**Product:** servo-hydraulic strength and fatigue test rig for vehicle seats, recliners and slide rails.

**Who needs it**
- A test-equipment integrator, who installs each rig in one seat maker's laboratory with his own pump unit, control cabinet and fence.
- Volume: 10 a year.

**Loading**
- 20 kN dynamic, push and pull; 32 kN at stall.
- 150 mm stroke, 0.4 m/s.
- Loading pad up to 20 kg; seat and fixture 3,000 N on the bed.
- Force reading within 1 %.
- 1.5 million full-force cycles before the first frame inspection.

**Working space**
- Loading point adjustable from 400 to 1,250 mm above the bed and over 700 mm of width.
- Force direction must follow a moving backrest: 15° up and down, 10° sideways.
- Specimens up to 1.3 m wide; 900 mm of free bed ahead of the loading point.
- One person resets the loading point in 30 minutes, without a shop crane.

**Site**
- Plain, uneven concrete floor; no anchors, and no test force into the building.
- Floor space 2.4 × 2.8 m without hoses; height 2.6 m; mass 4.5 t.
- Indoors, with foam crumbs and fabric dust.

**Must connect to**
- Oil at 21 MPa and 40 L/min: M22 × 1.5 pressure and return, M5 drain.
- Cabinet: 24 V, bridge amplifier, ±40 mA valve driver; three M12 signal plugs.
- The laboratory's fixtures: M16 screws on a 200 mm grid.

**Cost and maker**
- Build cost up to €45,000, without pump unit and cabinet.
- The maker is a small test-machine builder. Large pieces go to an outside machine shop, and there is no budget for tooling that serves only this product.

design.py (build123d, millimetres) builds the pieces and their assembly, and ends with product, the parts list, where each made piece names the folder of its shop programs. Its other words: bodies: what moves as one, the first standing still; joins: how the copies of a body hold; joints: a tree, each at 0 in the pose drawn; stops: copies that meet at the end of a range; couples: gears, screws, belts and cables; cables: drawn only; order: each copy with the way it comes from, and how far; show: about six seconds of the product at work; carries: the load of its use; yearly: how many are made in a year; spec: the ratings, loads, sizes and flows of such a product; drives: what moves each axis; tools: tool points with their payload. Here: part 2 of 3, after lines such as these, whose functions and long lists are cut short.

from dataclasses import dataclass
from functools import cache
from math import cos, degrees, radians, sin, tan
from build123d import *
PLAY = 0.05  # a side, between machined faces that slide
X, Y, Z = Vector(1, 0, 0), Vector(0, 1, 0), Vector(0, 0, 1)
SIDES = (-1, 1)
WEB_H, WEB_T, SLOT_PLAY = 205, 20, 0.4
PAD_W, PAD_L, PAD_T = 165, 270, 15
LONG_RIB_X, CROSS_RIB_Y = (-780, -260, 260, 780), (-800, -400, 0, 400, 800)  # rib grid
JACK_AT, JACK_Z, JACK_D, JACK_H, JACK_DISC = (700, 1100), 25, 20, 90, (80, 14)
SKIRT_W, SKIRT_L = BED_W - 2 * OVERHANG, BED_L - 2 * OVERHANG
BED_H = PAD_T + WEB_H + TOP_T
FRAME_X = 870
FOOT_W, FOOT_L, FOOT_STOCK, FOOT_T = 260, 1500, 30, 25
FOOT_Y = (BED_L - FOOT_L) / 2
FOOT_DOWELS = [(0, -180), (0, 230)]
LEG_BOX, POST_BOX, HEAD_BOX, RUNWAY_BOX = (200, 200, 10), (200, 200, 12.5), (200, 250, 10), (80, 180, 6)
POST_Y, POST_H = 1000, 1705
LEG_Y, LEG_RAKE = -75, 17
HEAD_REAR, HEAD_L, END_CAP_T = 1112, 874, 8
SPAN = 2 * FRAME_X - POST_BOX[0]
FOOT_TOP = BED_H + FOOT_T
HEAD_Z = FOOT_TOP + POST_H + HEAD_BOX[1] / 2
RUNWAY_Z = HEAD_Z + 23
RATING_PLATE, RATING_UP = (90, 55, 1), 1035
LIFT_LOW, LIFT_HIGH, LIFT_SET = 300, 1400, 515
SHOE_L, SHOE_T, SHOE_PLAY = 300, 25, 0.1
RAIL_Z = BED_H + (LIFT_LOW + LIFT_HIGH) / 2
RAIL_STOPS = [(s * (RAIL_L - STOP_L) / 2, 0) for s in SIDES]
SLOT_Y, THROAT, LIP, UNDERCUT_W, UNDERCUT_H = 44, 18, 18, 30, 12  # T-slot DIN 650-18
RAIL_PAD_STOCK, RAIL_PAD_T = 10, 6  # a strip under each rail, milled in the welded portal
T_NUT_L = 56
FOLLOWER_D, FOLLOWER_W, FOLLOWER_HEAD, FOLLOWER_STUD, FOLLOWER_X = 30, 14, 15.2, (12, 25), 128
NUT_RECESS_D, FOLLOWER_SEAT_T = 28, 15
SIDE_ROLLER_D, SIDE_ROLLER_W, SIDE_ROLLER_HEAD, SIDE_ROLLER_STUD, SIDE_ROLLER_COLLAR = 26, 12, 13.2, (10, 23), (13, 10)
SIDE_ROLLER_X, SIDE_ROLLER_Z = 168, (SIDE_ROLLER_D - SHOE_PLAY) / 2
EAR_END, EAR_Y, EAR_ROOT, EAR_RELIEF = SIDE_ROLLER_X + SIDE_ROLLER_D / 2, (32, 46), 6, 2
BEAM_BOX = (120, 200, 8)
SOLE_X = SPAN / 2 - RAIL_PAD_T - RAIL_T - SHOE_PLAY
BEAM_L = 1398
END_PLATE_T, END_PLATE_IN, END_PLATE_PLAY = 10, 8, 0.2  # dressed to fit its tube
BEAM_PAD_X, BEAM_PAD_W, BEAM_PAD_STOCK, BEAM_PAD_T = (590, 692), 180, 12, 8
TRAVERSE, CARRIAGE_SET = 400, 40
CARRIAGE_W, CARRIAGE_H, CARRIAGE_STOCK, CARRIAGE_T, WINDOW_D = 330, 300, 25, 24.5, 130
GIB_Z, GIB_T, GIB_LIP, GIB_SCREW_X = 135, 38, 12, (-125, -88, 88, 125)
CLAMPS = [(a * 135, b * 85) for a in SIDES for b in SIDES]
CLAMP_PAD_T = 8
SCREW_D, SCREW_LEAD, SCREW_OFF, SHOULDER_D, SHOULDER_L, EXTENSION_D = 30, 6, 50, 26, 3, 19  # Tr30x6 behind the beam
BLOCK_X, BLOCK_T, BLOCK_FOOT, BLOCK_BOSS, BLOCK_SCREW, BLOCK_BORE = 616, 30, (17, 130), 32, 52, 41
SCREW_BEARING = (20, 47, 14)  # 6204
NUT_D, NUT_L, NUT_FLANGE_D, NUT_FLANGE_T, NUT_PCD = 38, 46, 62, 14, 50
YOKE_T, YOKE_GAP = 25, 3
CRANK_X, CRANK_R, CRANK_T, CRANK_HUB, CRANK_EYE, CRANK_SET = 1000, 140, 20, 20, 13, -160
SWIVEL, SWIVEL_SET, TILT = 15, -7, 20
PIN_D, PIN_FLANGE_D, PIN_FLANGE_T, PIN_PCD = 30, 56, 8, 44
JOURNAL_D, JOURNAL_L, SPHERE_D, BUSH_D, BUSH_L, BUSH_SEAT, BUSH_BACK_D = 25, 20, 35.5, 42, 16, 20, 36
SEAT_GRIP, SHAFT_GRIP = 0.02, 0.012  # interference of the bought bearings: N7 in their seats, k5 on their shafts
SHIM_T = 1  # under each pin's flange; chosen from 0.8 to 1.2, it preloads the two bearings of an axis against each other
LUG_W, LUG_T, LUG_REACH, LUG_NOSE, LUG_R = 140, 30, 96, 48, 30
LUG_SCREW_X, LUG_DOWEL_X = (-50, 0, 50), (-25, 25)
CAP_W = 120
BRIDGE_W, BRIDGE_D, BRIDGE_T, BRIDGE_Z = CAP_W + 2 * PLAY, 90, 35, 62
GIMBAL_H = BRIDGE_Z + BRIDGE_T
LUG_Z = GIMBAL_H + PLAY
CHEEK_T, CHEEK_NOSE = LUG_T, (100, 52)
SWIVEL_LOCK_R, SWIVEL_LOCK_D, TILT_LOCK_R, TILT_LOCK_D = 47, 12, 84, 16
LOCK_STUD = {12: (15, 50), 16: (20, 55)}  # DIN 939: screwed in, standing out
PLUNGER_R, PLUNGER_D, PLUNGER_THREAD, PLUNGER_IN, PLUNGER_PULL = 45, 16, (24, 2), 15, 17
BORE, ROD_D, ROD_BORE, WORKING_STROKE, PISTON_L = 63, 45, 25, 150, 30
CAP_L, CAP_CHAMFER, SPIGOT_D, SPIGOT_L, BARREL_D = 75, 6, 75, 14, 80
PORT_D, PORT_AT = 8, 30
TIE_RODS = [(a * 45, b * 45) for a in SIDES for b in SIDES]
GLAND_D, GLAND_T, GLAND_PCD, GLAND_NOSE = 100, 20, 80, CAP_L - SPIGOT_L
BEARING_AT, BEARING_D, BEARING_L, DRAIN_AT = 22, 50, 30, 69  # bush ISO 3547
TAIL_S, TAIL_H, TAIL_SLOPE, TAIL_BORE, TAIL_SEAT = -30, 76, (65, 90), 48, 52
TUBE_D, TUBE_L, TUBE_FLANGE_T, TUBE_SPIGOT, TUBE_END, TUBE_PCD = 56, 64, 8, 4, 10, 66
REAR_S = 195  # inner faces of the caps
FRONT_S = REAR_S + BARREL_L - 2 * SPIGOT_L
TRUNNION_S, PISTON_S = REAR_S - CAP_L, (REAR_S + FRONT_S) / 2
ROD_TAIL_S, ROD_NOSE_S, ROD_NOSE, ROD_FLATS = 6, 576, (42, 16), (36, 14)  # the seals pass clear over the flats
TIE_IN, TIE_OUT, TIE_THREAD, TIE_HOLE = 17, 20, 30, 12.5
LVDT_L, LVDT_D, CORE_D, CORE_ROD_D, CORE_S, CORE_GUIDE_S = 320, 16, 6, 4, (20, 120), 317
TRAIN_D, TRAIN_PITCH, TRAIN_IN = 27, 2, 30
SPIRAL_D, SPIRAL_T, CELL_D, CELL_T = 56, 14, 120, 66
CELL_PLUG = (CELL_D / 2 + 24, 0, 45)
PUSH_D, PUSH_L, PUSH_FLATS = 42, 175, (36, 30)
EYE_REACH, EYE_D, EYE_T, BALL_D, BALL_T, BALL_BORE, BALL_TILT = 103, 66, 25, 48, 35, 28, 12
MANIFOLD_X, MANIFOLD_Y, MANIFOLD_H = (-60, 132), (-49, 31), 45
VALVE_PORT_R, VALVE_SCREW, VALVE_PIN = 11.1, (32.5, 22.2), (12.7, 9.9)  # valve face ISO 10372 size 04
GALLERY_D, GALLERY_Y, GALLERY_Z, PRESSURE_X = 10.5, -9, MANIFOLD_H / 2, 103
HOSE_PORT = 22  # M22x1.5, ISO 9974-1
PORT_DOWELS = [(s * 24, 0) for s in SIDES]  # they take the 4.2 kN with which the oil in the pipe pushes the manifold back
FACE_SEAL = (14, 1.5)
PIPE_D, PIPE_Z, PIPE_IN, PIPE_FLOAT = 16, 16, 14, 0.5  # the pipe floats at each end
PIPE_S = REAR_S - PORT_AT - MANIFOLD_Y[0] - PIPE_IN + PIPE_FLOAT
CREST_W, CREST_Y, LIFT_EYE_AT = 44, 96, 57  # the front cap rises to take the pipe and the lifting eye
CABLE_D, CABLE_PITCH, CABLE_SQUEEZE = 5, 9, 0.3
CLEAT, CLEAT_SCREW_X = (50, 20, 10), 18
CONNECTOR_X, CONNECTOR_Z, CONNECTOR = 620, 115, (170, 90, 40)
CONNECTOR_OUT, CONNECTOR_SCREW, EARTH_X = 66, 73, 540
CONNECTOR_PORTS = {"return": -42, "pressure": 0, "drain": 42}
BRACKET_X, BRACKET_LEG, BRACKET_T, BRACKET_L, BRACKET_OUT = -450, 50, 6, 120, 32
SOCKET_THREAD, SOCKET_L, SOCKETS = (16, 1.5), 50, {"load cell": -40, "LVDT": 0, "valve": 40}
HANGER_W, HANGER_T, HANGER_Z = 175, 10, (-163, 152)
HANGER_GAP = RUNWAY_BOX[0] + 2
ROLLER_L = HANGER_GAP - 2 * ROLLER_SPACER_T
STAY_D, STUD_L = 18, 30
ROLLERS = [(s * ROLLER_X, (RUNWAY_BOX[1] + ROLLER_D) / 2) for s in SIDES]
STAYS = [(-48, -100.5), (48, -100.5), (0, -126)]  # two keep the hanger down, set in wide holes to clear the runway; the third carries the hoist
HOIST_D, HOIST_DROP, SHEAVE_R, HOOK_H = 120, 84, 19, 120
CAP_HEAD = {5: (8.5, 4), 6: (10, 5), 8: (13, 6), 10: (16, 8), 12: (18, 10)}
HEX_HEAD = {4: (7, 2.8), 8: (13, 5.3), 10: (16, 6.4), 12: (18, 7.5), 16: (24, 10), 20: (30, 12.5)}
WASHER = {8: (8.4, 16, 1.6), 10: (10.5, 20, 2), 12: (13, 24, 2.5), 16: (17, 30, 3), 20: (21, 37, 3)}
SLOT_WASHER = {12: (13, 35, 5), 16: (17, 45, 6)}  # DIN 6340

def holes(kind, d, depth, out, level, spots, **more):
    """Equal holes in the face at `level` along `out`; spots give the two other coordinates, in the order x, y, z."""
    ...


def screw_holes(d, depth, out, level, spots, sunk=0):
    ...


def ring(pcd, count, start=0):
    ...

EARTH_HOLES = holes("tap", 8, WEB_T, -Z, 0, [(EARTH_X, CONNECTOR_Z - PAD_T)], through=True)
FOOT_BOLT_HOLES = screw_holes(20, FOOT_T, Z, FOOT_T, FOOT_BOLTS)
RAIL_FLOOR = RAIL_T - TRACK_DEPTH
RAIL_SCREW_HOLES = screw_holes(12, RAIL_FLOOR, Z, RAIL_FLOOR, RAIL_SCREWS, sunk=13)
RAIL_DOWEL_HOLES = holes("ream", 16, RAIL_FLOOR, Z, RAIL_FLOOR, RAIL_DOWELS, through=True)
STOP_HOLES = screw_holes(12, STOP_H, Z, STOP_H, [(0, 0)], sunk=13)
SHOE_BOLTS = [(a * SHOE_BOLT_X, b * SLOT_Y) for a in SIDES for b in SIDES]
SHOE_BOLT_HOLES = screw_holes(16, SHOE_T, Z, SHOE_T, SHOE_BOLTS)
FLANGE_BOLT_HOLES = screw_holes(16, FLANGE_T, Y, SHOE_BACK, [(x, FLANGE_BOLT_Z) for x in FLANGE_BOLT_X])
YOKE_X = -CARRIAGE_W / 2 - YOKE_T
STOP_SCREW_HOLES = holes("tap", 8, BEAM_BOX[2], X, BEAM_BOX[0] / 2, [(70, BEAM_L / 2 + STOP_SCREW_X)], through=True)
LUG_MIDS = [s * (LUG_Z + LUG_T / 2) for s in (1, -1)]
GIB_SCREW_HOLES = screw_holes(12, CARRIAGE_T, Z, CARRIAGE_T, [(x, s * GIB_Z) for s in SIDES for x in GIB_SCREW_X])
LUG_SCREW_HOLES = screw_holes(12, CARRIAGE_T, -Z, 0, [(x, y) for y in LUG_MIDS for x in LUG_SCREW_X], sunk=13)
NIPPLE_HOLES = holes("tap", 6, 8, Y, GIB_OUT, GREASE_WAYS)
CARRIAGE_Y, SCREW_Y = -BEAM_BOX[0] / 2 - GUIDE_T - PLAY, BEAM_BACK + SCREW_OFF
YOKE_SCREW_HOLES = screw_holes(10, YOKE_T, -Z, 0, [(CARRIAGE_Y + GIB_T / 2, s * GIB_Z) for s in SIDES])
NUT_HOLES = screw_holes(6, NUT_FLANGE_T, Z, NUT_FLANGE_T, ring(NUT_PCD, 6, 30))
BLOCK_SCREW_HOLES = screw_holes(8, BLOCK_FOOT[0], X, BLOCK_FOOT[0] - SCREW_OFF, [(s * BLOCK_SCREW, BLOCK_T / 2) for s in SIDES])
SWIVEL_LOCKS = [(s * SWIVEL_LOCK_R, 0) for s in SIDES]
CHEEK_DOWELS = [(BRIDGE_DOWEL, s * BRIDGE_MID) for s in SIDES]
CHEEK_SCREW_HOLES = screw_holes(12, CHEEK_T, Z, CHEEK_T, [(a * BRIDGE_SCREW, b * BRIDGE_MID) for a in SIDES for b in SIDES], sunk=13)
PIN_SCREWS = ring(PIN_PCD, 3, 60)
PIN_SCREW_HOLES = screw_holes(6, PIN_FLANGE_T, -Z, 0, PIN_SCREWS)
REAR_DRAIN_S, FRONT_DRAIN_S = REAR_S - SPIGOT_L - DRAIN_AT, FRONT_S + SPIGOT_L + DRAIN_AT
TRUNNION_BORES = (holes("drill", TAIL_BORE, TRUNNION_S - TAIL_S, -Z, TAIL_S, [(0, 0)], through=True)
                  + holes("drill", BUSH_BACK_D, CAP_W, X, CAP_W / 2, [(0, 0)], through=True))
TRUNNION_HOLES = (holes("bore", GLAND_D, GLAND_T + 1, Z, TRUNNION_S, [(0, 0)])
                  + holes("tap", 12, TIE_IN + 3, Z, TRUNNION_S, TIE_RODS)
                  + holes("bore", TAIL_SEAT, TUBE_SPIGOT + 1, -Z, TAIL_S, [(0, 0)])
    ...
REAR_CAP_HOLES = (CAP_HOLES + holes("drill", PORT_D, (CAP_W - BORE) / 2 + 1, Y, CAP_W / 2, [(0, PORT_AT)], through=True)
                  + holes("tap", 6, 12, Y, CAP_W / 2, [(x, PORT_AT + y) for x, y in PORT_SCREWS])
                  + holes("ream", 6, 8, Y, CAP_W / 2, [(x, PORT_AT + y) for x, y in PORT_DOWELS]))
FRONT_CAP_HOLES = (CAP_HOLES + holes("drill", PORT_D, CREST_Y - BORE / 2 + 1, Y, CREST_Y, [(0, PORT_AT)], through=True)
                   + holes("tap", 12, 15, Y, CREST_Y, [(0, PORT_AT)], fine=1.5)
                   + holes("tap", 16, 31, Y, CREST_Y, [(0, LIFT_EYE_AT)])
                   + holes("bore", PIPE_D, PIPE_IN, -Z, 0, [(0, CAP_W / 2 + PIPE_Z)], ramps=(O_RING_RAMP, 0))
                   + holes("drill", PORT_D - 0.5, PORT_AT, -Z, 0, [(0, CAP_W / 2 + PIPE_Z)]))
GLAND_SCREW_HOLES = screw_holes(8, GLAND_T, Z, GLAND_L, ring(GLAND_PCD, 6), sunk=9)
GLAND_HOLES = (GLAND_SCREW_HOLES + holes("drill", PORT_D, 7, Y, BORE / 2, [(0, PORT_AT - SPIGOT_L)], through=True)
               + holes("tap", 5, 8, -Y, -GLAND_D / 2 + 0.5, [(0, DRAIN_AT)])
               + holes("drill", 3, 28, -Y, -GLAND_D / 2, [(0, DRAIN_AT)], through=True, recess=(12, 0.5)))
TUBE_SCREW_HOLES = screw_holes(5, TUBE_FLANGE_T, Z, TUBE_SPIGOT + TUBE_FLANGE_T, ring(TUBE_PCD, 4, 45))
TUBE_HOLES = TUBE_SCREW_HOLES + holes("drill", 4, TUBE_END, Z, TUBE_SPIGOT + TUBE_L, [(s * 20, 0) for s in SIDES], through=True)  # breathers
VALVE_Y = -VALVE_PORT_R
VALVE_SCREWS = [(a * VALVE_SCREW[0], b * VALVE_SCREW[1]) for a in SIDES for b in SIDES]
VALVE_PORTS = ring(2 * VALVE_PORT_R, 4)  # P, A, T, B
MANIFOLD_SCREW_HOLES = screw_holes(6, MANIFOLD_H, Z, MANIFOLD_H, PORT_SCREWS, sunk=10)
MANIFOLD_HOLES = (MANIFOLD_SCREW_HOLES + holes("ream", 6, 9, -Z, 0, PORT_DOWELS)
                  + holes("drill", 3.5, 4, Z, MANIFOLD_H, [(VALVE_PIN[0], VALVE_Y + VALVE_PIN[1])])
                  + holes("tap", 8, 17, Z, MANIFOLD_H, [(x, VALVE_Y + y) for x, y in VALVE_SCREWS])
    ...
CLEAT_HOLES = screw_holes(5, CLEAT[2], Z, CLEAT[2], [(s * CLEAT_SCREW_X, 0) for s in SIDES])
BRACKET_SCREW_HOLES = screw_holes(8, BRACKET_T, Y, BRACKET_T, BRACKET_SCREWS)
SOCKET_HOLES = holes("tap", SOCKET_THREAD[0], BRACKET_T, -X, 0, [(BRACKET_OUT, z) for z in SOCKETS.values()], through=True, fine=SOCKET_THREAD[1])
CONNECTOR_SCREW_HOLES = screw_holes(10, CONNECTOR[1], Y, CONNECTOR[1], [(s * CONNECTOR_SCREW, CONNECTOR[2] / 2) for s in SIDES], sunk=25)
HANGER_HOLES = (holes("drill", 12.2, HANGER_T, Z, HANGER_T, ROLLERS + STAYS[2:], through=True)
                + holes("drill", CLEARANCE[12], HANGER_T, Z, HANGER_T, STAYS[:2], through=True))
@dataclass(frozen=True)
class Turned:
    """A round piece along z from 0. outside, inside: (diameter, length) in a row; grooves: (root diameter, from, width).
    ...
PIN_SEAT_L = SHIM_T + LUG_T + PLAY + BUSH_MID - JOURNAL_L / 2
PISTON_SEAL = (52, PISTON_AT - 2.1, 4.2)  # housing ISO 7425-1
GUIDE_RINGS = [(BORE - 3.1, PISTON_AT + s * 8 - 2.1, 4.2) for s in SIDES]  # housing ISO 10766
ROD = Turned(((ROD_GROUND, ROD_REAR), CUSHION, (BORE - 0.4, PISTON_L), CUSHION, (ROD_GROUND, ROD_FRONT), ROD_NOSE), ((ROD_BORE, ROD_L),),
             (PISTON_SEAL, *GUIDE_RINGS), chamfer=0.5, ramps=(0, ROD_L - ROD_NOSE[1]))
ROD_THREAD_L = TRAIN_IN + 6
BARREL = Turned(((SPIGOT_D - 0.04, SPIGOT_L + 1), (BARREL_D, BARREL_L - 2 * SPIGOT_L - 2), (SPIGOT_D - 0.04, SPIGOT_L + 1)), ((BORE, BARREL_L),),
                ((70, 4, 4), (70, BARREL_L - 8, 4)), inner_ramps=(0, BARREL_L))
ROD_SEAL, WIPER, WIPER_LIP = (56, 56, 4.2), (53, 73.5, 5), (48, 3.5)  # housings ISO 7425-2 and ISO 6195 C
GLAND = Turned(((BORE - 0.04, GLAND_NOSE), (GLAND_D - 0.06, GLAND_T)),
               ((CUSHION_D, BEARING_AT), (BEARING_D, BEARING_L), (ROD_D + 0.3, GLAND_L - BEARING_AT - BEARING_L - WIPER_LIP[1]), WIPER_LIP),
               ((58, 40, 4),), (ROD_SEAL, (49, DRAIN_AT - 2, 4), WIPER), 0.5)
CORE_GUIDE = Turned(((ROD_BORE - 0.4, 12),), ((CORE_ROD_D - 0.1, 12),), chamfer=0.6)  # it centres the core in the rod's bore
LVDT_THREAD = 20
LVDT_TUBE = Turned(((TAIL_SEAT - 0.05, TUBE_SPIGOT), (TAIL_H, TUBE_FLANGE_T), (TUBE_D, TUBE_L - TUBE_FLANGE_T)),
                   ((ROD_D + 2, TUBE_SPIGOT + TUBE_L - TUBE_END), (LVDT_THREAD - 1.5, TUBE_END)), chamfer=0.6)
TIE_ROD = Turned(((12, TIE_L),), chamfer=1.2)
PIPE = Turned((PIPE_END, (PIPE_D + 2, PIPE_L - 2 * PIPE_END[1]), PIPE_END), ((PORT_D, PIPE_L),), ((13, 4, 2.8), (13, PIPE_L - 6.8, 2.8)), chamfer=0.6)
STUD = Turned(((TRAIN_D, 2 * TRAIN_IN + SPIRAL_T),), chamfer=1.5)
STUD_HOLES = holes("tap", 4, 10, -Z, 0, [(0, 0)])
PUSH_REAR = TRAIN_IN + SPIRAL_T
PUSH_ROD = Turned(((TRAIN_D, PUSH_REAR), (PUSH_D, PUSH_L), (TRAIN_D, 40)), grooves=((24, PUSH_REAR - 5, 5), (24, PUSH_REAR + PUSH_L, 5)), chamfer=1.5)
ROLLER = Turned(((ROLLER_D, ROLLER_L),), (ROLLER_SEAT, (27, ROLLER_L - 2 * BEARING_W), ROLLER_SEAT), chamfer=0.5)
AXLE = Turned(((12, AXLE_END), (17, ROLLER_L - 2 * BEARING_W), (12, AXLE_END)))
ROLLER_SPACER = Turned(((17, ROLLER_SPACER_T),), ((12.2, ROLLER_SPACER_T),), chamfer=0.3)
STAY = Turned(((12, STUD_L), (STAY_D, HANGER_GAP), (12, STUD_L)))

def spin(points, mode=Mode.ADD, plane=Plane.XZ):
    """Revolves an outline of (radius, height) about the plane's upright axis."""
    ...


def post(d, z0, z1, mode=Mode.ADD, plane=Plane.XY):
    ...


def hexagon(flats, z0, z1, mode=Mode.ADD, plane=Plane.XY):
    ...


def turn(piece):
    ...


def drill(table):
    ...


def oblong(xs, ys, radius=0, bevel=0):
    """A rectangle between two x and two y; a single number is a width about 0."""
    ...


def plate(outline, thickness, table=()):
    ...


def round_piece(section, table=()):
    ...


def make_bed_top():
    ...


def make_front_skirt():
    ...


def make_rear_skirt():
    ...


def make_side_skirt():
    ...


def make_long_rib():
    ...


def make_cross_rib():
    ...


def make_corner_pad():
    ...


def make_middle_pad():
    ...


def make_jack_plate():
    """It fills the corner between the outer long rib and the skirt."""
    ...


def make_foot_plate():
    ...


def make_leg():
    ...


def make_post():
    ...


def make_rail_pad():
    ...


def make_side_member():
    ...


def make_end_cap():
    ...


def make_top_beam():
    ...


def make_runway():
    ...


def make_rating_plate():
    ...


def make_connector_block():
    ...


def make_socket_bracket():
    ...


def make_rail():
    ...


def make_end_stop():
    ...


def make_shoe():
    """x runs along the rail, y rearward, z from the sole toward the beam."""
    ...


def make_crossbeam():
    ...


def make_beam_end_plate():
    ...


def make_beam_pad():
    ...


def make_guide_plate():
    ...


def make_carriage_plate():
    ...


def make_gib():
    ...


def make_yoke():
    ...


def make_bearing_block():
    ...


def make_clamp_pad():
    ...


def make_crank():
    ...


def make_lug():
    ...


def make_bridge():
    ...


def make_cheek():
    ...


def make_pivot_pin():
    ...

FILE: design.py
def make_pivot_shim():
    with BuildPart() as piece:
        post(PIN_FLANGE_D, 0, SHIM_T)
        Hole(PIN_D / 2 + 0.25)
        drill(screw_holes(6, SHIM_T, Z, SHIM_T, PIN_SCREWS))
    return piece.part


# ---------------------------------------------------------------- cylinder

def trunnion_outline():
    """Seen from the side, as (height, station): slim at the tail, so that it tilts between the bridges."""
    side = [(TAIL_H / 2, TAIL_S), (TAIL_H / 2, TAIL_SLOPE[0]), (CAP_W / 2, TAIL_SLOPE[1]), (CAP_W / 2, TRUNNION_S)]
    with BuildSketch(Plane.YZ) as outline:
        Polygon(*side, *[(-h, s) for h, s in side[::-1]], align=None)
        fillet(outline.vertices().group_by(Axis.Y)[1], 16)
    return outline.sketch


def make_trunnion_block():
    with BuildPart() as piece:
        extrude(trunnion_outline(), CAP_W / 2, both=True)
        drill(TRUNNION_BORES + TRUNNION_HOLES)
    return piece.part


def make_cylinder_cap():
    return plate(oblong(CAP_W, CAP_W, bevel=CAP_CHAMFER), CAP_L, REAR_CAP_HOLES)


def front_cap_outline():
    half, flat = CAP_W / 2, CAP_W / 2 - CAP_CHAMFER
    side = [(flat, -half), (half, -flat), (half, flat), (CREST_W / 2, CREST_Y)]
    with BuildSketch() as outline:
        Polygon(*side, *[(-x, y) for x, y in side[::-1]], align=None)
    return outline.sketch


def make_front_cap():
    return plate(front_cap_outline(), CAP_L, FRONT_CAP_HOLES)


def make_barrel():
    return round_piece(BARREL)


def make_gland():
    return round_piece(GLAND, GLAND_HOLES)


def make_core_guide():
    return round_piece(CORE_GUIDE)


def spanner_flats(across, z0, z1):
    for s in SIDES:
        extrude(Pos(0, s * across, z0) * oblong(2 * across, across), z1 - z0, mode=Mode.SUBTRACT)


def make_piston_rod():
    with BuildPart() as piece:
        turn(ROD)
        post(TRAIN_D, ROD.length - ROD_THREAD_L, ROD.length, Mode.SUBTRACT)
        spanner_flats(ROD_FLATS[0], ROD.length - ROD_FLATS[1], ROD.length)
    return piece.part


def make_lvdt_tube():
    with BuildPart() as piece:
        turn(LVDT_TUBE)
        post(LVDT_THREAD, LVDT_TUBE.length - TUBE_END, LVDT_TUBE.length, Mode.SUBTRACT)
        drill(TUBE_HOLES)
    return piece.part


def make_tie_rod():
    return round_piece(TIE_ROD)


def make_manifold():
    return plate(oblong(MANIFOLD_X, MANIFOLD_Y, bevel=3), MANIFOLD_H, MANIFOLD_HOLES)


def make_transfer_pipe():
    return round_piece(PIPE)


def make_stud():
    return round_piece(STUD, STUD_HOLES)


PUSH_FLATS_Z = tuple(PUSH_REAR + (PUSH_L + s * PUSH_FLATS[1]) / 2 for s in SIDES)


def make_push_rod():
    with BuildPart() as piece:
        turn(PUSH_ROD)
        spanner_flats(PUSH_FLATS[0], *PUSH_FLATS_Z)
    return piece.part


def make_cable_clamp():
    length, width, height = CLEAT
    with BuildPart() as piece:
        extrude(oblong(length, width, 4), height)
        with BuildSketch(Plane.XZ):
            with GridLocations(CABLE_PITCH, 0, len(SOCKETS), 1):
                SlotOverall(2 * (CABLE_D - CABLE_SQUEEZE), CABLE_D + 0.2, 90)
        extrude(amount=width, both=True, mode=Mode.SUBTRACT)
        drill(CLEAT_HOLES)
    return piece.part


# ---------------------------------------------------------------- hoist hanger

def make_hanger_plate():
    return plate(oblong(HANGER_W, HANGER_Z, 5), HANGER_T, HANGER_HOLES)


def make_roller():
    return round_piece(ROLLER)


def make_roller_axle():
    return round_piece(AXLE)


def make_roller_spacer():
    return round_piece(ROLLER_SPACER)


def make_stay():
    return round_piece(STAY)


# ---------------------------------------------------------------- bought parts

@cache
def cap_screw(d, length):
    head, key = CAP_HEAD[d]
    with BuildPart() as piece:
        spin([(0, -length), (0.43 * d, -length), (d / 2, 0.07 * d - length), (d / 2, 0), (head / 2, 0), (head / 2, 0.9 * d), (head / 2 - 0.09 * d, d), (0, d)])
        hexagon(key, 0.45 * d, d, Mode.SUBTRACT)
    return piece.part


def bevelled_hexagon(flats, height):
    hexagon(flats, 0, height)
    r, e = flats / 2, 0.062 * flats
    spin([(0, 0), (r, 0), (1.16 * r, e), (1.16 * r, height - e), (r * 0.99, height), (0, height)], Mode.INTERSECT)


@cache
def hex_bolt(d, length):
    with BuildPart() as piece:
        bevelled_hexagon(*HEX_HEAD[d])
        post(d, -length, 0)
    return piece.part


@cache
def nut(d, height, crown=0):
    """A lock nut has a crown above its hexagon."""
    flats = HEX_HEAD[d][0]
    with BuildPart() as piece:
        bevelled_hexagon(flats, height)
        if crown:
            spin([(0, height), (0.47 * flats, height), (0.4 * flats, height + crown), (0, height + crown)])
        Hole(d / 2)
    return piece.part


def thin_nut(d):
    return nut(d, d / 2)


def lock_stud(d):
    screwed_in, standing_out = LOCK_STUD[d]
    with BuildPart() as piece:
        post(d, -screwed_in, standing_out)
        chamfer(piece.edges().filter_by(GeomType.CIRCLE), 1)
    return piece.part


@cache
def sleeve(bore, d, length):
    with BuildPart() as piece:
        post(d, 0, length)
        Hole(bore / 2)
    return piece.part


def washer(d):
    return sleeve(*WASHER[d])


@cache
def dowel(d, length):
    return round_piece(Turned(((d, length),), chamfer=d / 10))


@cache
def o_ring(bore, cord):
    with BuildPart() as piece:
        Torus((bore + cord) / 2, cord / 2)
    return piece.part


def make_levelling_foot():
    """The spindle turns in its disc; they are one piece here"""
    disc_d, disc_t = JACK_DISC
    with BuildPart() as piece:
        spin([(0, 0), (disc_d / 2, 0), (disc_d / 2, disc_t / 2), (JACK_D, disc_t), (JACK_D / 2, disc_t), (JACK_D / 2, JACK_H), (0, JACK_H)])
        hexagon(10, JACK_H - 10, JACK_H, Mode.SUBTRACT)
    return piece.part


def make_t_nut():
    with BuildPart() as piece:
        extrude(oblong(T_NUT_L, 28), -10)
        extrude(oblong(T_NUT_L, THROAT - 0.3), 10)
        Hole(8)
    return piece.part


def make_follower_stud():
    """Its shoulder seats on z = 0."""
    with BuildPart() as piece:
        post(23, -FOLLOWER_HEAD, 0)
        post(FOLLOWER_STUD[0], 0, FOLLOWER_STUD[1])
        hexagon(6, FOLLOWER_STUD[1] - 5, FOLLOWER_STUD[1], Mode.SUBTRACT)
    return piece.part


def make_side_roller_stud():
    """Its shoulder seats on z = 0. The collar's 0.5 mm of eccentricity isn't drawn"""
    (d, length), (collar_d, collar_l) = SIDE_ROLLER_STUD, SIDE_ROLLER_COLLAR
    with BuildPart() as piece:
        post(19, -SIDE_ROLLER_HEAD, 0)
        post(collar_d - 0.03, 0, collar_l)
        post(d, 0, length)
        hexagon(5, length - 5, length, Mode.SUBTRACT)
    return piece.part


def make_grease_nipple():
    with BuildPart() as piece:
        spin([(0, -5.5), (3, -5.5), (3, 3), (2.2, 5), (3.25, 7.5), (2, 10), (0, 10)])
        hexagon(7, 0, 3)
    return piece.part


def make_lead_screw():
    shoulder = BLOCK_X - BLOCK_T / 2 - PLAY
    with BuildPart() as piece:
        post(EXTENSION_D, 0, CRANK_X + CRANK_T)
        for d, half in ((SCREW_BEARING[0] + SHAFT_GRIP, shoulder + SCREW_BEARING[2] + 2), (SHOULDER_D, shoulder), (SCREW_D, shoulder - SHOULDER_L)):
            post(d, -half, half)
        with Locations(Plane.XZ * Pos(0, CRANK_X + CRANK_T / 2)):
            Hole(3)
    return piece.part


def make_lead_nut():
    with BuildPart() as piece:
        post(NUT_FLANGE_D, 0, NUT_FLANGE_T)
        post(NUT_D, NUT_FLANGE_T - NUT_L, 0)
        Hole(SCREW_D / 2 + PLAY)
        drill(NUT_HOLES)
    return piece.part


GRIP_L, GRIP_STUD = 83, 13


def make_grip_spindle():
    with BuildPart() as piece:
        post(10, -GRIP_STUD, GRIP_L - 6)
        post(16, 0, 3)
        post(13, GRIP_L - 6, GRIP_L - 1)
        hexagon(5, GRIP_L - 5, GRIP_L, Mode.SUBTRACT)
    return piece.part


def make_grip():
    with BuildPart() as piece:
        with BuildSketch(Plane.XZ):
            with BuildLine():
                flank = Spline((8, 3.1), (6.8, 18), (12.5, 58), (8, GRIP_L))
                Polyline(flank @ 1, (6.6, GRIP_L), (6.6, GRIP_L - 6.1), (5.05, GRIP_L - 6.1), (5.05, 3.1), flank @ 0)
            make_face()
        revolve(axis=Axis.Z)
    return piece.part


def make_pivot_bush():
    with BuildPart() as piece:
        post(BUSH_D, -BUSH_L / 2, BUSH_L / 2)
        chamfer(piece.edges().filter_by(GeomType.CIRCLE), 0.6)
        Sphere(SPHERE_D / 2 + 0.01, mode=Mode.SUBTRACT)
    return piece.part


def make_pivot_ball():
    r, half = JOURNAL_D / 2, JOURNAL_L / 2
    with BuildPart() as piece:
        Sphere(SPHERE_D / 2)
        Box(BUSH_D, BUSH_D, JOURNAL_L, mode=Mode.INTERSECT)
        spin([(0, -half), (r + 0.6, -half), (r, 0.6 - half), (r, half - 0.6), (r + 0.6, half), (0, half)], Mode.SUBTRACT)
    return piece.part


PLUNGER_HEX, PLUNGER_GUIDED = 20, 20


def make_plunger_body():
    """In the cheek's frame. Its spring and the notch that holds the pin out aren't drawn"""
    with BuildPart() as piece:
        post(PLUNGER_THREAD[0], 0.5, CHEEK_T)
        hexagon(27, CHEEK_T, CHEEK_T + PLUNGER_HEX)
        post(PLUNGER_D + 0.02, 0, PLUNGER_GUIDED + PLUNGER_PULL, Mode.SUBTRACT)
        Hole(4.05)
    return piece.part


def make_plunger_pin():
    r, knob = PLUNGER_D / 2 - 0.02, CHEEK_T + PLUNGER_HEX
    with BuildPart() as piece:
        spin([(0, -PLUNGER_IN), (r - 1, -PLUNGER_IN), (r, 1 - PLUNGER_IN), (r, PLUNGER_GUIDED), (4, PLUNGER_GUIDED), (4, knob),
              (11, knob), (10, knob + 14), (16.5, knob + 20), (16.5, knob + 25), (12, knob + 28), (0, knob + 28)])
    return piece.part


def make_guide_ring():
    root, _, width = GUIDE_RINGS[0]
    with BuildPart() as piece:
        add(sleeve(root, BORE - 0.04, width - 0.2))
        extrude(oblong(2, (0, BORE)), width, mode=Mode.SUBTRACT)
    return piece.part


def make_piston_seal():
    return sleeve(PISTON_SEAL[0], BORE + 1.4, PISTON_SEAL[2] - 0.9)


def make_rod_seal():
    return sleeve(ROD_D - 1.4, ROD_SEAL[0], ROD_SEAL[2] - 0.9)


def make_wiper():
    """Drawn with the free size of its lips: one looks inward, the other stands out of the gland."""
    (root, _, width), r = WIPER, ROD_D / 2
    with BuildPart() as piece:
        spin([(r - 0.4, 0.3), (r + 1, 0.3), (r + 2, 2), (root / 2 - 1, 0.3), (root / 2, 0.3), (root / 2, width),
              (r + 1.4, width), (r + 0.8, width + 3), (r - 0.5, width + 3), (r + 0.3, width - 1)])
    return piece.part


def make_lvdt():
    """Its PTFE-lined bore opens in a funnel."""
    r = CORE_D / 2 + 0.25
    with BuildPart() as piece:
        hexagon(27, -10, 0)
        post(LVDT_THREAD, 0, TUBE_END)
        post(LVDT_D, TUBE_END, LVDT_L)
        spin([(0, 16), (r, 16), (r, LVDT_L - 8), (LVDT_D / 2 - 1, LVDT_L), (0, LVDT_L)], Mode.SUBTRACT)
    return piece.part


def make_lvdt_core():
    tip, root = (s - ROD_NOSE_S + TRAIN_IN for s in CORE_S)
    with BuildPart() as piece:
        post(CORE_ROD_D, root, 8)
        spin([(0, tip), (1, tip), (CORE_D / 2, tip + 5), (CORE_D / 2, root), (0, root)])
    return piece.part


def make_spiral_washers():
    with BuildPart() as piece:
        turn(Turned(((SPIRAL_D, SPIRAL_T),), ((TRAIN_D + 0.5, SPIRAL_T),), ((SPIRAL_D - 2, SPIRAL_T / 2 - 0.5, 1),), chamfer=0.5))
    return piece.part


def make_load_cell():
    with BuildPart() as piece:
        turn(Turned(((SPIRAL_D, 3), (CELL_D, CELL_T - 6), (50, 3)), ((TRAIN_D, CELL_T),), ((CELL_D - 2, 28, 1),), chamfer=1.5))
        spin([(28, CELL_T - 5), (39, CELL_T - 5), (39, CELL_T), (28, CELL_T)], Mode.SUBTRACT)
        for x, y in ring(100, 8, 22.5):
            add(Pos(x, y, CELL_T - 3) * cap_screw(8, 16))
        post(18, CELL_D / 2 - 2, CELL_PLUG[0], plane=Plane((0, 0, CELL_PLUG[2]), z_dir=X))
    return piece.part


def make_rod_end():
    with BuildPart() as piece:
        post(EYE_D, -EYE_T / 2, EYE_T / 2, plane=Plane.YZ)
        fillet(piece.edges().filter_by(GeomType.CIRCLE), 3)
        spin([(0, -EYE_REACH), (18.5, -EYE_REACH), (18.5, -46), (12, -28), (0, -28)])
        hexagon(41, -EYE_REACH, 14 - EYE_REACH)
        Sphere(BALL_D / 2 + 0.03, rotation=(0, 90, 0), mode=Mode.SUBTRACT)
        post(TRAIN_D, -EYE_REACH, 51 - EYE_REACH, Mode.SUBTRACT)
    return piece.part


def make_rod_end_ball():
    with BuildPart() as piece:
        Sphere(BALL_D / 2, rotation=(0, 90, 0))
        Box(BALL_T, EYE_D, EYE_D, mode=Mode.INTERSECT)
        post(BALL_BORE, -BALL_T, BALL_T, Mode.SUBTRACT, Plane.YZ)
    return piece.part


VALVE_FOOT, VALVE_PLUG = 30, (0, -48, 56)


def make_servo_valve():
    with BuildPart() as piece:
        extrude(oblong(82, 62, 4), VALVE_FOOT)
        extrude(oblong(48, 62, 4), 42)
        extrude(oblong(46, 50, 10), 70)
        fillet(piece.edges().group_by(Axis.Z)[-1], 4)
        post(20, 20, -VALVE_PLUG[1], plane=Plane((0, 0, VALVE_PLUG[2]), z_dir=-Y))
        post(2.4, -2.5, 0, plane=Plane((*VALVE_PIN, 0)))
        drill(screw_holes(8, VALVE_FOOT, Z, VALVE_FOOT, VALVE_SCREWS) + holes("drill", PORT_D, 14, -Z, 0, VALVE_PORTS, recess=FACE_SEAL))
    return piece.part


def make_accumulator():
    with BuildPart() as piece:
        post(92, 12, 88)
        fillet(piece.edges().filter_by(GeomType.CIRCLE), 32)
        post(94, 47, 53)
        hexagon(32, 0, 13)
        hexagon(17, 87, 93)
        post(HOSE_PORT, -14, 0)
        post(12, -14, 10, Mode.SUBTRACT)
    return piece.part


HOSE_END_L, ELBOW_OUT = 72, 24


def hose_tail(plane):
    """Union nut and crimped ferrule of a DN12 hose."""
    post(18, 0, 36, plane=plane)
    hexagon(27, 16, 32, plane=plane)
    post(26, 36, HOSE_END_L, plane=plane)


def make_hose_end():
    with BuildPart() as piece:
        post(HOSE_PORT, -14, 0)
        hexagon(27, 0, 10)
        hose_tail(Plane.XY)
        Hole(6)
    return piece.part


def make_hose_elbow():
    branch = Plane((0, 0, ELBOW_OUT), z_dir=X)
    with BuildPart() as piece:
        post(HOSE_PORT, -14, 0)
        hexagon(27, 0, 7)
        extrude(oblong(24, 24, 4), ELBOW_OUT + 13)
        hose_tail(branch)
        post(12, -14, ELBOW_OUT + 7, Mode.SUBTRACT)
        post(11, 0, HOSE_END_L, Mode.SUBTRACT, branch)
    return piece.part


def make_plug():
    with BuildPart() as piece:
        post(12, -12, 0)
        post(17, 0, 3)
        hexagon(6, -4, 3, Mode.SUBTRACT)
    return piece.part


DRAIN_L, TEE_AT = 24, 14
TEE_STEM = (CAP_W - GLAND_D) / 2 + 1.5  # reaches through the trunnion block and seals on the gland


def make_drain_fitting(tee=False):
    with BuildPart() as piece:
        post(5, -5 - TEE_STEM * tee, 0)
        hexagon(10, 0, 6)
        post(10, 6, DRAIN_L)
        if tee:
            post(8, -TEE_STEM, 0)
            post(9, 0, 16, plane=Plane((0, 0, TEE_AT), z_dir=X))
            post(2, 0, 16, Mode.SUBTRACT, Plane((0, 0, TEE_AT), z_dir=X))
        Hole(1.25)
    return piece.part


def make_signal_socket():
    """A panel feed-through with the rig's plug on it; the cabinet's M12 plug goes on the bare end."""
    with BuildPart() as piece:
        post(12, -26, -12)
        post(SOCKET_THREAD[0], -12, 0)
        hexagon(20, 0, 5)
        spin([(0, 5), (9, 5), (9, 22), (7.5, 24), (7.5, 42), (5, SOCKET_L), (0, SOCKET_L)])
        post(8.3, -26, -17, Mode.SUBTRACT)
    return piece.part


LIFT_EYE_Z, LIFT_EYE_R, LIFT_EYE_WIRE, HOOK_R, HOOK_WIRE = 31, 17.5, 14, 14, 13


def make_lifting_eye():
    with BuildPart() as piece:
        with Locations((0, 0, LIFT_EYE_Z + 0.001)):
            Torus(LIFT_EYE_R + LIFT_EYE_WIRE / 2, LIFT_EYE_WIRE / 2, rotation=(0, 90, 0))
        spin([(0, -27), (8, -27), (8, 0), (17.5, 0), (17.5, 6), (11, 11), (0, 11)])
    return piece.part


def make_hook():
    middle, bend = LIFT_EYE_Z + LIFT_EYE_R + HOOK_R, HOOK_R + HOOK_WIRE / 2
    with BuildPart() as piece:
        with BuildSketch(Plane.XY.offset(middle)):
            with Locations((bend, 0)):
                Circle(HOOK_WIRE / 2)
        revolve(axis=Axis((0, 0, middle), Y), revolution_arc=285)
        spin([(0, middle + bend), (5, middle + bend), (5, HOOK_H - 26), (14, HOOK_H - 26), (14, HOOK_H - 8), (9, HOOK_H), (0, HOOK_H)])
    return piece.part


def make_hoist_body():
    """About the load sheave's axis (z); y is up. The ratchet lever swings; it is drawn parked, as part of the body"""
    r = HOIST_D / 2
    with BuildPart() as piece:
        spin([(0, 17), (r, 17), (r, 23), (r - 3, 23), (r - 5, 42), (r - 14, 52), (22, 55), (0, 55)])
        spin([(0, -17), (r, -17), (r, -23), (r - 3, -23), (r - 4, -46), (42, -48), (42, -52), (r - 8, -52), (r - 8, -66), (0, -66)])
        with BuildSketch(Plane.YZ):
            add(oblong((38, HOIST_DROP), 40))
            with Locations((HOIST_DROP, 0)):
                Circle(20)
                Circle(STAY_D / 2 + 0.1, mode=Mode.SUBTRACT)
        extrude(amount=HANGER_GAP / 2, both=True)
        with BuildSketch(Plane.XY.offset(-64)):
            with Locations((140, 0)):
                SlotOverall(220, 28)
        extrude(amount=10)
        post(16.1, -66, 40, Mode.SUBTRACT)
    return piece.part


def make_hoist_sheave():
    """Pocketed load sheave, with the free-chaining hand wheel on its shaft."""
    with BuildPart() as piece:
        spin([(0, -80), (36, -80), (40, -76), (40, -66.1), (8, -66.1), (8, -16.9), (30, -16.9), (30, -10), (SHEAVE_R - 7, -7),
              (SHEAVE_R - 7, 7), (30, 10), (30, 16.9), (8, 16.9), (8, 39), (0, 39)])
        with BuildSketch(Plane.XY.offset(-80)):
            with PolarLocations(44, 8):
                Circle(9)
        extrude(amount=14, mode=Mode.SUBTRACT)
    return piece.part


# ---------------------------------------------------------------- places

def frame(origin, x_dir, z_dir):
    return Plane(origin, x_dir, z_dir).location

def seats(places, table, lift=0):
    return [place * h.seat * Pos(0, 0, lift) for place in places for h in table]


FLIP = Rot(0, 180, 0)
REAR_SKIRT = frame((0, SKIRT_L / 2, PAD_T), X, -Y)
JACKS = [Pos(a * JACK_AT[0], b * JACK_AT[1]) for a in SIDES for b in SIDES]
FEET = [Pos(s * FRAME_X, FOOT_Y, BED_H) for s in SIDES]
LEGS = [Pos(s * FRAME_X, LEG_Y, FOOT_TOP) * Rot(-LEG_RAKE, 0, 0) for s in SIDES]
RAILS = [frame((s * (SPAN / 2 - RAIL_PAD_T), POST_Y, RAIL_Z), Z, X * -s) for s in SIDES]
STOPS = [rail * Pos(x, y, RAIL_FLOOR) for rail in RAILS for x, y in RAIL_STOPS]
BASE_PORTS = frame((CONNECTOR_X + CONNECTOR[2] / 2, SKIRT_L / 2, CONNECTOR_Z), Z, -X)
BASE_PORT = {k: BASE_PORTS * Pos(x, CONNECTOR_OUT) * FLIP for k, x in CONNECTOR_PORTS.items()}
BRACKET = Pos(BRACKET_X, SKIRT_L / 2, CONNECTOR_Z)
BASE_PORT.update(zip(SOCKETS, seats([BRACKET], SOCKET_HOLES)))

BEAM = Pos(0, POST_Y, BED_H + LIFT_SET)
SHOES = [BEAM * frame((s * SOLE_X, 0, 0), Z * s, X * -s) for s in SIDES]
FOLLOWERS = [shoe * Pos(s * FOLLOWER_X, 0) for shoe in SHOES for s in SIDES]
SIDE_ROLLERS = [shoe * frame((s * SIDE_ROLLER_X, EAR_Y[0], SIDE_ROLLER_Z), X, Y) for shoe in SHOES for s in SIDES]
BEAM_TUBE = BEAM * frame((-BEAM_L / 2, 0, 0), Y, X)
LEAD_SCREW = BEAM * frame((0, SCREW_Y, 0), Y, X) * Rot(0, 0, CRANK_SET)
BLOCKS = [BEAM * frame((s * (BLOCK_X + BLOCK_T / 2), SCREW_Y, 0), Y, X * -s) for s in SIDES]
SCREW_BEARINGS = [block * Pos(0, 0, BLOCK_T - SCREW_BEARING[2]) for block in BLOCKS]
CRANK = LEAD_SCREW * Pos(0, 0, CRANK_X)
GRIP = CRANK * Pos(CRANK_R, 0, CRANK_T)

CARRIAGE = BEAM * frame((CARRIAGE_SET, CARRIAGE_Y, 0), X, -Y)
GIBS = [CARRIAGE * Rot(0, 0, turned) * Pos(0, GIB_Z) * FLIP for turned in (180, 0)]
YOKE = BEAM * frame((CARRIAGE_SET + YOKE_X, 0, 0), Y, X)
LEAD_NUT = YOKE * Pos(SCREW_Y, 0, YOKE_T)
PIVOT = BEAM * Pos(CARRIAGE_SET, CARRIAGE_Y - CARRIAGE_T - LUG_REACH, 0)
LUGS = [PIVOT * side * Pos(0, 0, LUG_Z) for side in (Pos(), FLIP)]
GIMBAL = PIVOT * Rot(0, 0, SWIVEL_SET)
BRIDGES = [GIMBAL * Pos(0, 0, BRIDGE_Z), GIMBAL * FLIP * Pos(0, 0, BRIDGE_Z)]
CHEEKS = [GIMBAL * frame((s * BRIDGE_W / 2, 0, 0), -Y, X * s) for s in SIDES]
PINS = [holder * Pos(0, 0, LUG_T + SHIM_T + PIN_FLANGE_T) * Rot(180, 0, 0) for holder in [lug * Rot(0, 0, -90) for lug in LUGS] + CHEEKS]
PIVOT_BEARINGS = [pin * Pos(0, 0, PIN_FLANGE_T + PIN_SEAT_L + JOURNAL_L / 2) for pin in PINS]
SWIVEL_STUDS = [GIMBAL * Pos(x, y, GIMBAL_H) for x, y in SWIVEL_LOCKS]
TILT_STUDS = [cheek * Pos(TILT_LOCK_R, 0, -PLAY) for cheek in CHEEKS]
SWIVEL_SEATS, TILT_SEATS = ([stud * Pos(0, 0, PLAY + LUG_T) for stud in studs] for studs in (SWIVEL_STUDS, TILT_STUDS))
PLUNGER = CHEEKS[0] * Pos(PLUNGER_R, 0)

AIM = GIMBAL * Rot(90, 0, 0)  # the actuator's frame: x to the right, y up, z along the rod
CAPS = [AIM * Pos(0, 0, REAR_S) * FLIP, AIM * Pos(0, 0, FRONT_S)]
GLANDS = [cap * Pos(0, 0, SPIGOT_L) for cap in CAPS]
BARREL_AT = AIM * Pos(0, 0, REAR_S - SPIGOT_L)
TUBE = AIM * Pos(0, 0, TAIL_S + TUBE_SPIGOT) * FLIP
MANIFOLD = AIM * frame((0, CAP_W / 2, REAR_S - PORT_AT), X, Y)
VALVE = MANIFOLD * Pos(0, VALVE_Y, MANIFOLD_H)
PRESSURE_END = MANIFOLD * Pos(PRESSURE_X, GALLERY_Y) * FLIP
RETURN_END = MANIFOLD * frame((MANIFOLD_X[0], GALLERY_Y, GALLERY_Z), -Z, -X)
PIPE_AT = AIM * Pos(0, CAP_W / 2 + PIPE_Z, PIPE_S)
LIFT_EYE, FRONT_PLUG = (CAPS[1] * frame((0, CREST_Y, z), X, Y) for z in (LIFT_EYE_AT, PORT_AT))
FRONT_DRAIN = AIM * frame((0, 0.5 - GLAND_D / 2, FRONT_DRAIN_S), X, -Y)
REAR_DRAIN = AIM * frame((0, 0.5 - GLAND_D / 2 - TEE_STEM, REAR_DRAIN_S), -X, -Y)  # the branch looks left, clear of the lower lug at full tilt
CLEAT_S = (REAR_S - CAP_L / 2, FRONT_S + CAP_L / 2)
CLEATS = [AIM * frame((0, -CAP_W / 2, s), X, -Y) for s in CLEAT_S]
CORE = AIM * Pos(0, 0, ROD_NOSE_S - TRAIN_IN)

HANGER_SET, RUNWAY_Y = round(LIFT_EYE.position.X), round(LIFT_EYE.position.Y + SHEAVE_R)  # the chain hangs plumb
HANGER = frame((HANGER_SET, RUNWAY_Y, RUNWAY_Z), X, -Y)
HANGER_FACES = [HANGER * Pos(x, y) * side * Pos(0, 0, HANGER_GAP / 2) for side in (Pos(), FLIP) for x, y in ROLLERS + STAYS]
ROLLER_ENDS = [HANGER * Pos(x, y) * side * Pos(0, 0, ROLLER_L / 2) for x, y in ROLLERS for side in (Pos(), FLIP)]
HOIST = frame((HANGER_SET, RUNWAY_Y, RUNWAY_Z + STAYS[2][1] - HOIST_DROP), Y, X)


def copies(piece, places):
    return [place * piece for place in places]


if __name__ == "__main__":
    pad_x, pad_y = (SKIRT_W - PAD_W) / 2, (SKIRT_L - PAD_W) / 2
    assembly = Compound(children=[
        Pos(0, 0, PAD_T + WEB_H) * make_bed_top(),  # Bed top-1
        frame((0, WEB_T - SKIRT_L / 2, PAD_T), X, -Y) * make_front_skirt(),  # Front skirt-1
        REAR_SKIRT * make_rear_skirt(),  # Rear skirt-1
        *copies(make_side_skirt(), [frame((s * (SKIRT_W - WEB_T) / 2 - WEB_T / 2, 0, PAD_T), Y, X) for s in SIDES]),  # Side skirt
        *copies(make_long_rib(), [frame((x - WEB_T / 2, 0, PAD_T), Y, X) for x in LONG_RIB_X]),  # Long rib
        *copies(make_cross_rib(), [frame((0, y + WEB_T / 2, PAD_T), X, -Y) for y in CROSS_RIB_Y]),  # Cross rib
        *copies(make_corner_pad(), [Pos(a * pad_x, b * pad_y) for a in SIDES for b in SIDES]),  # Corner pad
        *copies(make_middle_pad(), [Pos(0, k * pad_y) for k in (-1, 0, 1)] + [Pos(s * pad_x, 0) * Rot(0, 0, 90) for s in SIDES]),  # Middle pad
        *copies(make_jack_plate(), [jack * Pos(0, 0, JACK_Z) for jack in JACKS]),  # Jack plate
        *copies(make_levelling_foot(), JACKS),  # Levelling foot
        *copies(make_foot_plate(), FEET),  # Foot plate
        *copies(washer(20), seats(FEET, FOOT_BOLT_HOLES)),  # Foot washer
        *copies(hex_bolt(20, 60), seats(FEET, FOOT_BOLT_HOLES, WASHER[20][2])),  # Foot bolt
        *copies(dowel(16, 50), [foot * Pos(x, y, FOOT_T - 50) for foot in FEET for x, y in FOOT_DOWELS]),  # Foot dowel
        *copies(make_leg(), LEGS),  # Leg
        *copies(make_post(), [frame((s * FRAME_X, POST_Y, FOOT_TOP), X * -s, Z) for s in SIDES]),  # Post
        *copies(make_side_member(), [frame((s * FRAME_X, HEAD_REAR, HEAD_Z), X, -Y) for s in SIDES]),  # Side member
        *copies(make_end_cap(), [frame((s * FRAME_X, y, HEAD_Z), X, -Y) for s in SIDES for y in (HEAD_REAR - HEAD_L, HEAD_REAR + END_CAP_T)]),  # End cap
        frame((-SPAN / 2, POST_Y, HEAD_Z), Y, X) * make_top_beam(),  # Top beam-1
        frame((-SPAN / 2, RUNWAY_Y, RUNWAY_Z), Y, X) * make_runway(),  # Runway-1
        LEGS[1] * frame((10, -LEG_BOX[1] / 2, RATING_UP), X, -Y) * make_rating_plate(),  # Rating plate-1
        *copies(make_rail_pad(), [rail * Pos(0, 0, -RAIL_PAD_T) for rail in RAILS]),  # Rail pad
        *copies(make_rail(), RAILS),  # Rail
        *copies(cap_screw(12, 25), seats(RAILS, RAIL_SCREW_HOLES)),  # Rail screw
        *copies(dowel(16, 35), seats(RAILS, RAIL_DOWEL_HOLES, -36)),  # Rail dowel
        *copies(make_end_stop(), STOPS),  # End stop
        *copies(cap_screw(12, 55), seats(STOPS, STOP_HOLES)),  # End stop screw
        BASE_PORTS * make_connector_block(),  # Connector block-1
        *copies(cap_screw(10, 80), seats([BASE_PORTS], CONNECTOR_SCREW_HOLES)),  # Connector screw
        *copies(make_hose_end(), [BASE_PORT["pressure"], BASE_PORT["return"], PRESSURE_END]),  # Hose end
        *copies(make_drain_fitting(), [BASE_PORT["drain"], FRONT_DRAIN]),  # Drain fitting
        BRACKET * make_socket_bracket(),  # Socket bracket-1
        *copies(cap_screw(8, 20), seats([BRACKET], BRACKET_SCREW_HOLES)),  # Bracket screw
        BASE_PORT["load cell"] * make_signal_socket(),  # Cell socket-1
        BASE_PORT["LVDT"] * make_signal_socket(),  # Signal socket-1
        BASE_PORT["valve"] * make_signal_socket(),  # Valve socket-1
        *copies(washer(8), seats([REAR_SKIRT], EARTH_HOLES)),  # Earth washer
        *copies(hex_bolt(8, 16), seats([REAR_SKIRT], EARTH_HOLES, WASHER[8][2])),  # Earth bolt

        BEAM_TUBE * make_crossbeam(),  # Crossbeam-1
        *copies(make_beam_end_plate(), [BEAM * frame((s * (BEAM_L / 2 - END_PLATE_IN), 0, 0), Y, X * -s) for s in SIDES]),  # Beam end plate
        BEAM * frame((0, -BEAM_BOX[0] / 2, 0), X, -Y) * make_guide_plate(),  # Guide plate-1
        *copies(make_beam_pad(), [BEAM * frame((s * BEAM_PAD_X[0], BEAM_BOX[0] / 2, 0), X * s, Y) for s in SIDES]),  # Beam pad
        *copies(make_shoe(), SHOES),  # Shoe
        *copies(washer(16), seats(SHOES, FLANGE_BOLT_HOLES)),  # Shoe washer
        *copies(hex_bolt(16, 40), seats(SHOES, FLANGE_BOLT_HOLES, WASHER[16][2])),  # Shoe bolt
        *copies(make_follower_stud(), FOLLOWERS),  # Follower stud
        *copies(sleeve(23.06, FOLLOWER_D, FOLLOWER_W), [at * Pos(0, 0, -(FOLLOWER_HEAD + FOLLOWER_W) / 2) for at in FOLLOWERS]),  # Follower ring
        *copies(washer(12), [at * Pos(0, 0, FOLLOWER_SEAT_T) for at in FOLLOWERS]),  # Follower washer
        *copies(thin_nut(12), [at * Pos(0, 0, FOLLOWER_SEAT_T + WASHER[12][2]) for at in FOLLOWERS]),  # Follower nut
        *copies(make_side_roller_stud(), SIDE_ROLLERS),  # Side roller stud
        *copies(sleeve(19.06, SIDE_ROLLER_D, SIDE_ROLLER_W), [at * Pos(0, 0, -(SIDE_ROLLER_HEAD + SIDE_ROLLER_W) / 2) for at in SIDE_ROLLERS]),  # Side roller ring
        *copies(washer(10), [at * Pos(0, 0, EAR_Y[1] - EAR_Y[0]) for at in SIDE_ROLLERS]),  # Side roller washer
        *copies(thin_nut(10), [at * Pos(0, 0, EAR_Y[1] - EAR_Y[0] + WASHER[10][2]) for at in SIDE_ROLLERS]),  # Side roller nut
        *copies(make_t_nut(), [shoe * Pos(x, y, -SHOE_PLAY - LIP) for shoe in SHOES for x, y in SHOE_BOLTS]),  # T-nut
        *copies(washer(16), seats(SHOES, SHOE_BOLT_HOLES)),  # Beam washer
        *copies(hex_bolt(16, 55), seats(SHOES, SHOE_BOLT_HOLES, WASHER[16][2])),  # Beam bolt
        *copies(cap_screw(8, 10), seats([BEAM_TUBE], STOP_SCREW_HOLES)),  # Stop screw
        *copies(make_bearing_block(), BLOCKS),  # Bearing block
        *copies(cap_screw(8, 35), seats(BLOCKS, BLOCK_SCREW_HOLES)),  # Block screw
        *copies(sleeve(SCREW_BEARING[0], 28.6, SCREW_BEARING[2]), SCREW_BEARINGS),  # Screw inner ring
        *copies(sleeve(29.2, *SCREW_BEARING[1:]), SCREW_BEARINGS),  # Screw outer ring
        LEAD_SCREW * make_lead_screw(),  # Lead screw-1
        CRANK * make_crank(),  # Crank-1
        CRANK * frame((0, -CRANK_HUB, CRANK_T / 2), X, Y) * dowel(6, 40),  # Crank pin-1
        GRIP * make_grip_spindle(),  # Grip spindle-1
        GRIP * make_grip(),  # Grip-1

        CARRIAGE * make_carriage_plate(),  # Carriage plate-1
        *copies(make_gib(), GIBS),  # Gib
        *copies(make_grease_nipple(), seats(GIBS, NIPPLE_HOLES)),  # Grease nipple
        *copies(cap_screw(12, 50), seats([CARRIAGE], GIB_SCREW_HOLES)),  # Gib screw
        *copies(make_clamp_pad(), [CARRIAGE * Pos(x, y, -PLAY) for x, y in CLAMPS]),  # Clamp pad
        *copies(hex_bolt(16, 30), [CARRIAGE * Pos(x, y, CLAMP_PAD_T - PLAY + 30) for x, y in CLAMPS]),  # Clamp screw
        *copies(thin_nut(16), [CARRIAGE * Pos(x, y, CARRIAGE_T) for x, y in CLAMPS]),  # Clamp lock nut
        YOKE * make_yoke(),  # Yoke-1
        *copies(cap_screw(10, 40), seats([YOKE], YOKE_SCREW_HOLES)),  # Yoke screw
        LEAD_NUT * make_lead_nut(),  # Lead nut-1
        *copies(cap_screw(6, 25), seats([LEAD_NUT], NUT_HOLES)),  # Flange screw
        *copies(make_lug(), LUGS),  # Lug
        *copies(cap_screw(12, 30), seats([CARRIAGE], LUG_SCREW_HOLES)),  # Lug screw
        *copies(dowel(8, 24), [CARRIAGE * Pos(x, y, CARRIAGE_T - 12) for y in LUG_MIDS for x in LUG_DOWEL_X]),  # Lug dowel
        *copies(make_pivot_pin(), PINS),  # Pivot pin
        *copies(cap_screw(6, 20), seats(PINS, PIN_SCREW_HOLES)),  # Pin screw
        *copies(make_pivot_shim(), [pin * Pos(0, 0, PIN_FLANGE_T) for pin in PINS]),  # Pivot shim

        *copies(make_bridge(), BRIDGES),  # Bridge
        *copies(make_cheek(), CHEEKS),  # Cheek
        *copies(cap_screw(12, 35), seats(CHEEKS, CHEEK_SCREW_HOLES)),  # Cheek screw
        *copies(dowel(8, 24), [cheek * Pos(x, y, -12) for cheek in CHEEKS for x, y in CHEEK_DOWELS]),  # Cheek dowel
        *copies(make_pivot_bush(), PIVOT_BEARINGS),  # Pivot bush
        *copies(make_pivot_ball(), PIVOT_BEARINGS),  # Pivot ball
        *copies(sleeve(*SLOT_WASHER[SWIVEL_LOCK_D]), SWIVEL_SEATS),  # Swivel washer
        *copies(lock_stud(SWIVEL_LOCK_D), SWIVEL_STUDS),  # Swivel lock screw
        *copies(nut(SWIVEL_LOCK_D, 10, 2.5), [at * Pos(0, 0, SLOT_WASHER[SWIVEL_LOCK_D][2]) for at in SWIVEL_SEATS]),  # Swivel lock nut
        *copies(sleeve(*SLOT_WASHER[TILT_LOCK_D]), TILT_SEATS),  # Tilt washer
        *copies(lock_stud(TILT_LOCK_D), TILT_STUDS),  # Tilt lock screw
        *copies(nut(TILT_LOCK_D, 13, 3), [at * Pos(0, 0, SLOT_WASHER[TILT_LOCK_D][2]) for at in TILT_SEATS]),  # Tilt lock nut
        PLUNGER * make_plunger_body(),  # Plunger body-1
        PLUNGER * make_plunger_pin(),  # Plunger pin-1

        AIM * make_trunnion_block(),  # Trunnion block-1
        CAPS[0] * make_cylinder_cap(),  # Cylinder cap-1
        CAPS[1] * make_front_cap(),  # Front cap-1
        BARREL_AT * make_barrel(),  # Barrel-1
        *copies(o_ring(70, 3), [BARREL_AT * Pos(0, 0, z + w / 2) for _, z, w in BARREL.grooves]),  # Barrel O-ring
        *copies(make_gland(), GLANDS),  # Gland
        *copies(o_ring(58, 3), [gland * Pos(0, 0, z + w / 2) for gland in GLANDS for _, z, w in GLAND.grooves]),  # Gland O-ring
        *copies(sleeve(ROD_D + 0.05, BEARING_D + 0.06, BEARING_L), [gland * Pos(0, 0, BEARING_AT) for gland in GLANDS]),  # Rod bearing
        *copies(make_rod_seal(), [gland * Pos(0, 0, ROD_SEAL[1] + 0.45) for gland in GLANDS]),  # Rod seal
        *copies(make_wiper(), [gland * Pos(0, 0, WIPER[1]) for gland in GLANDS]),  # Wiper
        *copies(cap_screw(8, 25), seats(GLANDS, GLAND_SCREW_HOLES)),  # Gland screw
        *copies(make_tie_rod(), [AIM * Pos(x, y, TRUNNION_S - TIE_IN) for x, y in TIE_RODS]),  # Tie rod
        *copies(washer(12), [CAPS[1] * Pos(x, y, CAP_L) for x, y in TIE_RODS]),  # Tie washer
        *copies(nut(12, 10.8), [CAPS[1] * Pos(x, y, CAP_L + WASHER[12][2]) for x, y in TIE_RODS]),  # Tie nut
        TUBE * make_lvdt_tube(),  # LVDT tube-1
        *copies(cap_screw(5, 16), seats([TUBE], TUBE_SCREW_HOLES)),  # Tube screw
        AIM * Pos(0, 0, TAIL_S - TUBE_L) * make_lvdt(),  # LVDT-1
        *copies(dowel(6, 16), [MANIFOLD * Pos(x, y, -8) for x, y in PORT_DOWELS]),  # Port dowel
        MANIFOLD * make_manifold(),  # Manifold-1
        *copies(cap_screw(6, 45), seats([MANIFOLD], MANIFOLD_SCREW_HOLES)),  # Manifold screw
        PIPE_AT * make_transfer_pipe(),  # Transfer pipe-1
        *copies(o_ring(13, 2), [PIPE_AT * Pos(0, 0, z + w / 2) for _, z, w in PIPE.grooves]),  # Pipe O-ring
        *copies(o_ring(10, 2), [port * Pos(0, 0, FACE_SEAL[1] / 2) for port in (MANIFOLD, *(VALVE * Pos(x, y) for x, y in VALVE_PORTS))]),  # Port O-ring
        VALVE * make_servo_valve(),  # Servo valve-1
        *copies(cap_screw(8, 45), [VALVE * Pos(x, y, VALVE_FOOT) for x, y in VALVE_SCREWS]),  # Valve screw
        MANIFOLD * Pos(PRESSURE_X, GALLERY_Y, MANIFOLD_H) * make_accumulator(),  # Accumulator-1
        *copies(make_plug(), [MANIFOLD * frame((MANIFOLD_X[1], GALLERY_Y, GALLERY_Z), Y, X), FRONT_PLUG]),  # Gallery plug
        RETURN_END * make_hose_elbow(),  # Hose elbow-1
        REAR_DRAIN * make_drain_fitting(tee=True),  # Drain tee-1
        LIFT_EYE * make_lifting_eye(),  # Lifting eye-1
        LIFT_EYE * make_hook(),  # Hook-1
        *copies(make_cable_clamp(), CLEATS),  # Cable clamp
        *copies(cap_screw(5, 16), seats(CLEATS, CLEAT_HOLES)),  # Cable clamp screw

        AIM * Pos(0, 0, ROD_TAIL_S) * make_piston_rod(),  # Piston rod-1
        AIM * Pos(0, 0, ROD_TAIL_S + PISTON_SEAL[1] + 0.45) * make_piston_seal(),  # Piston seal-1
        *copies(make_guide_ring(), [AIM * Pos(0, 0, ROD_TAIL_S + z + 0.1) for _, z, _ in GUIDE_RINGS]),  # Guide ring
        CORE * make_stud(),  # Stud-1
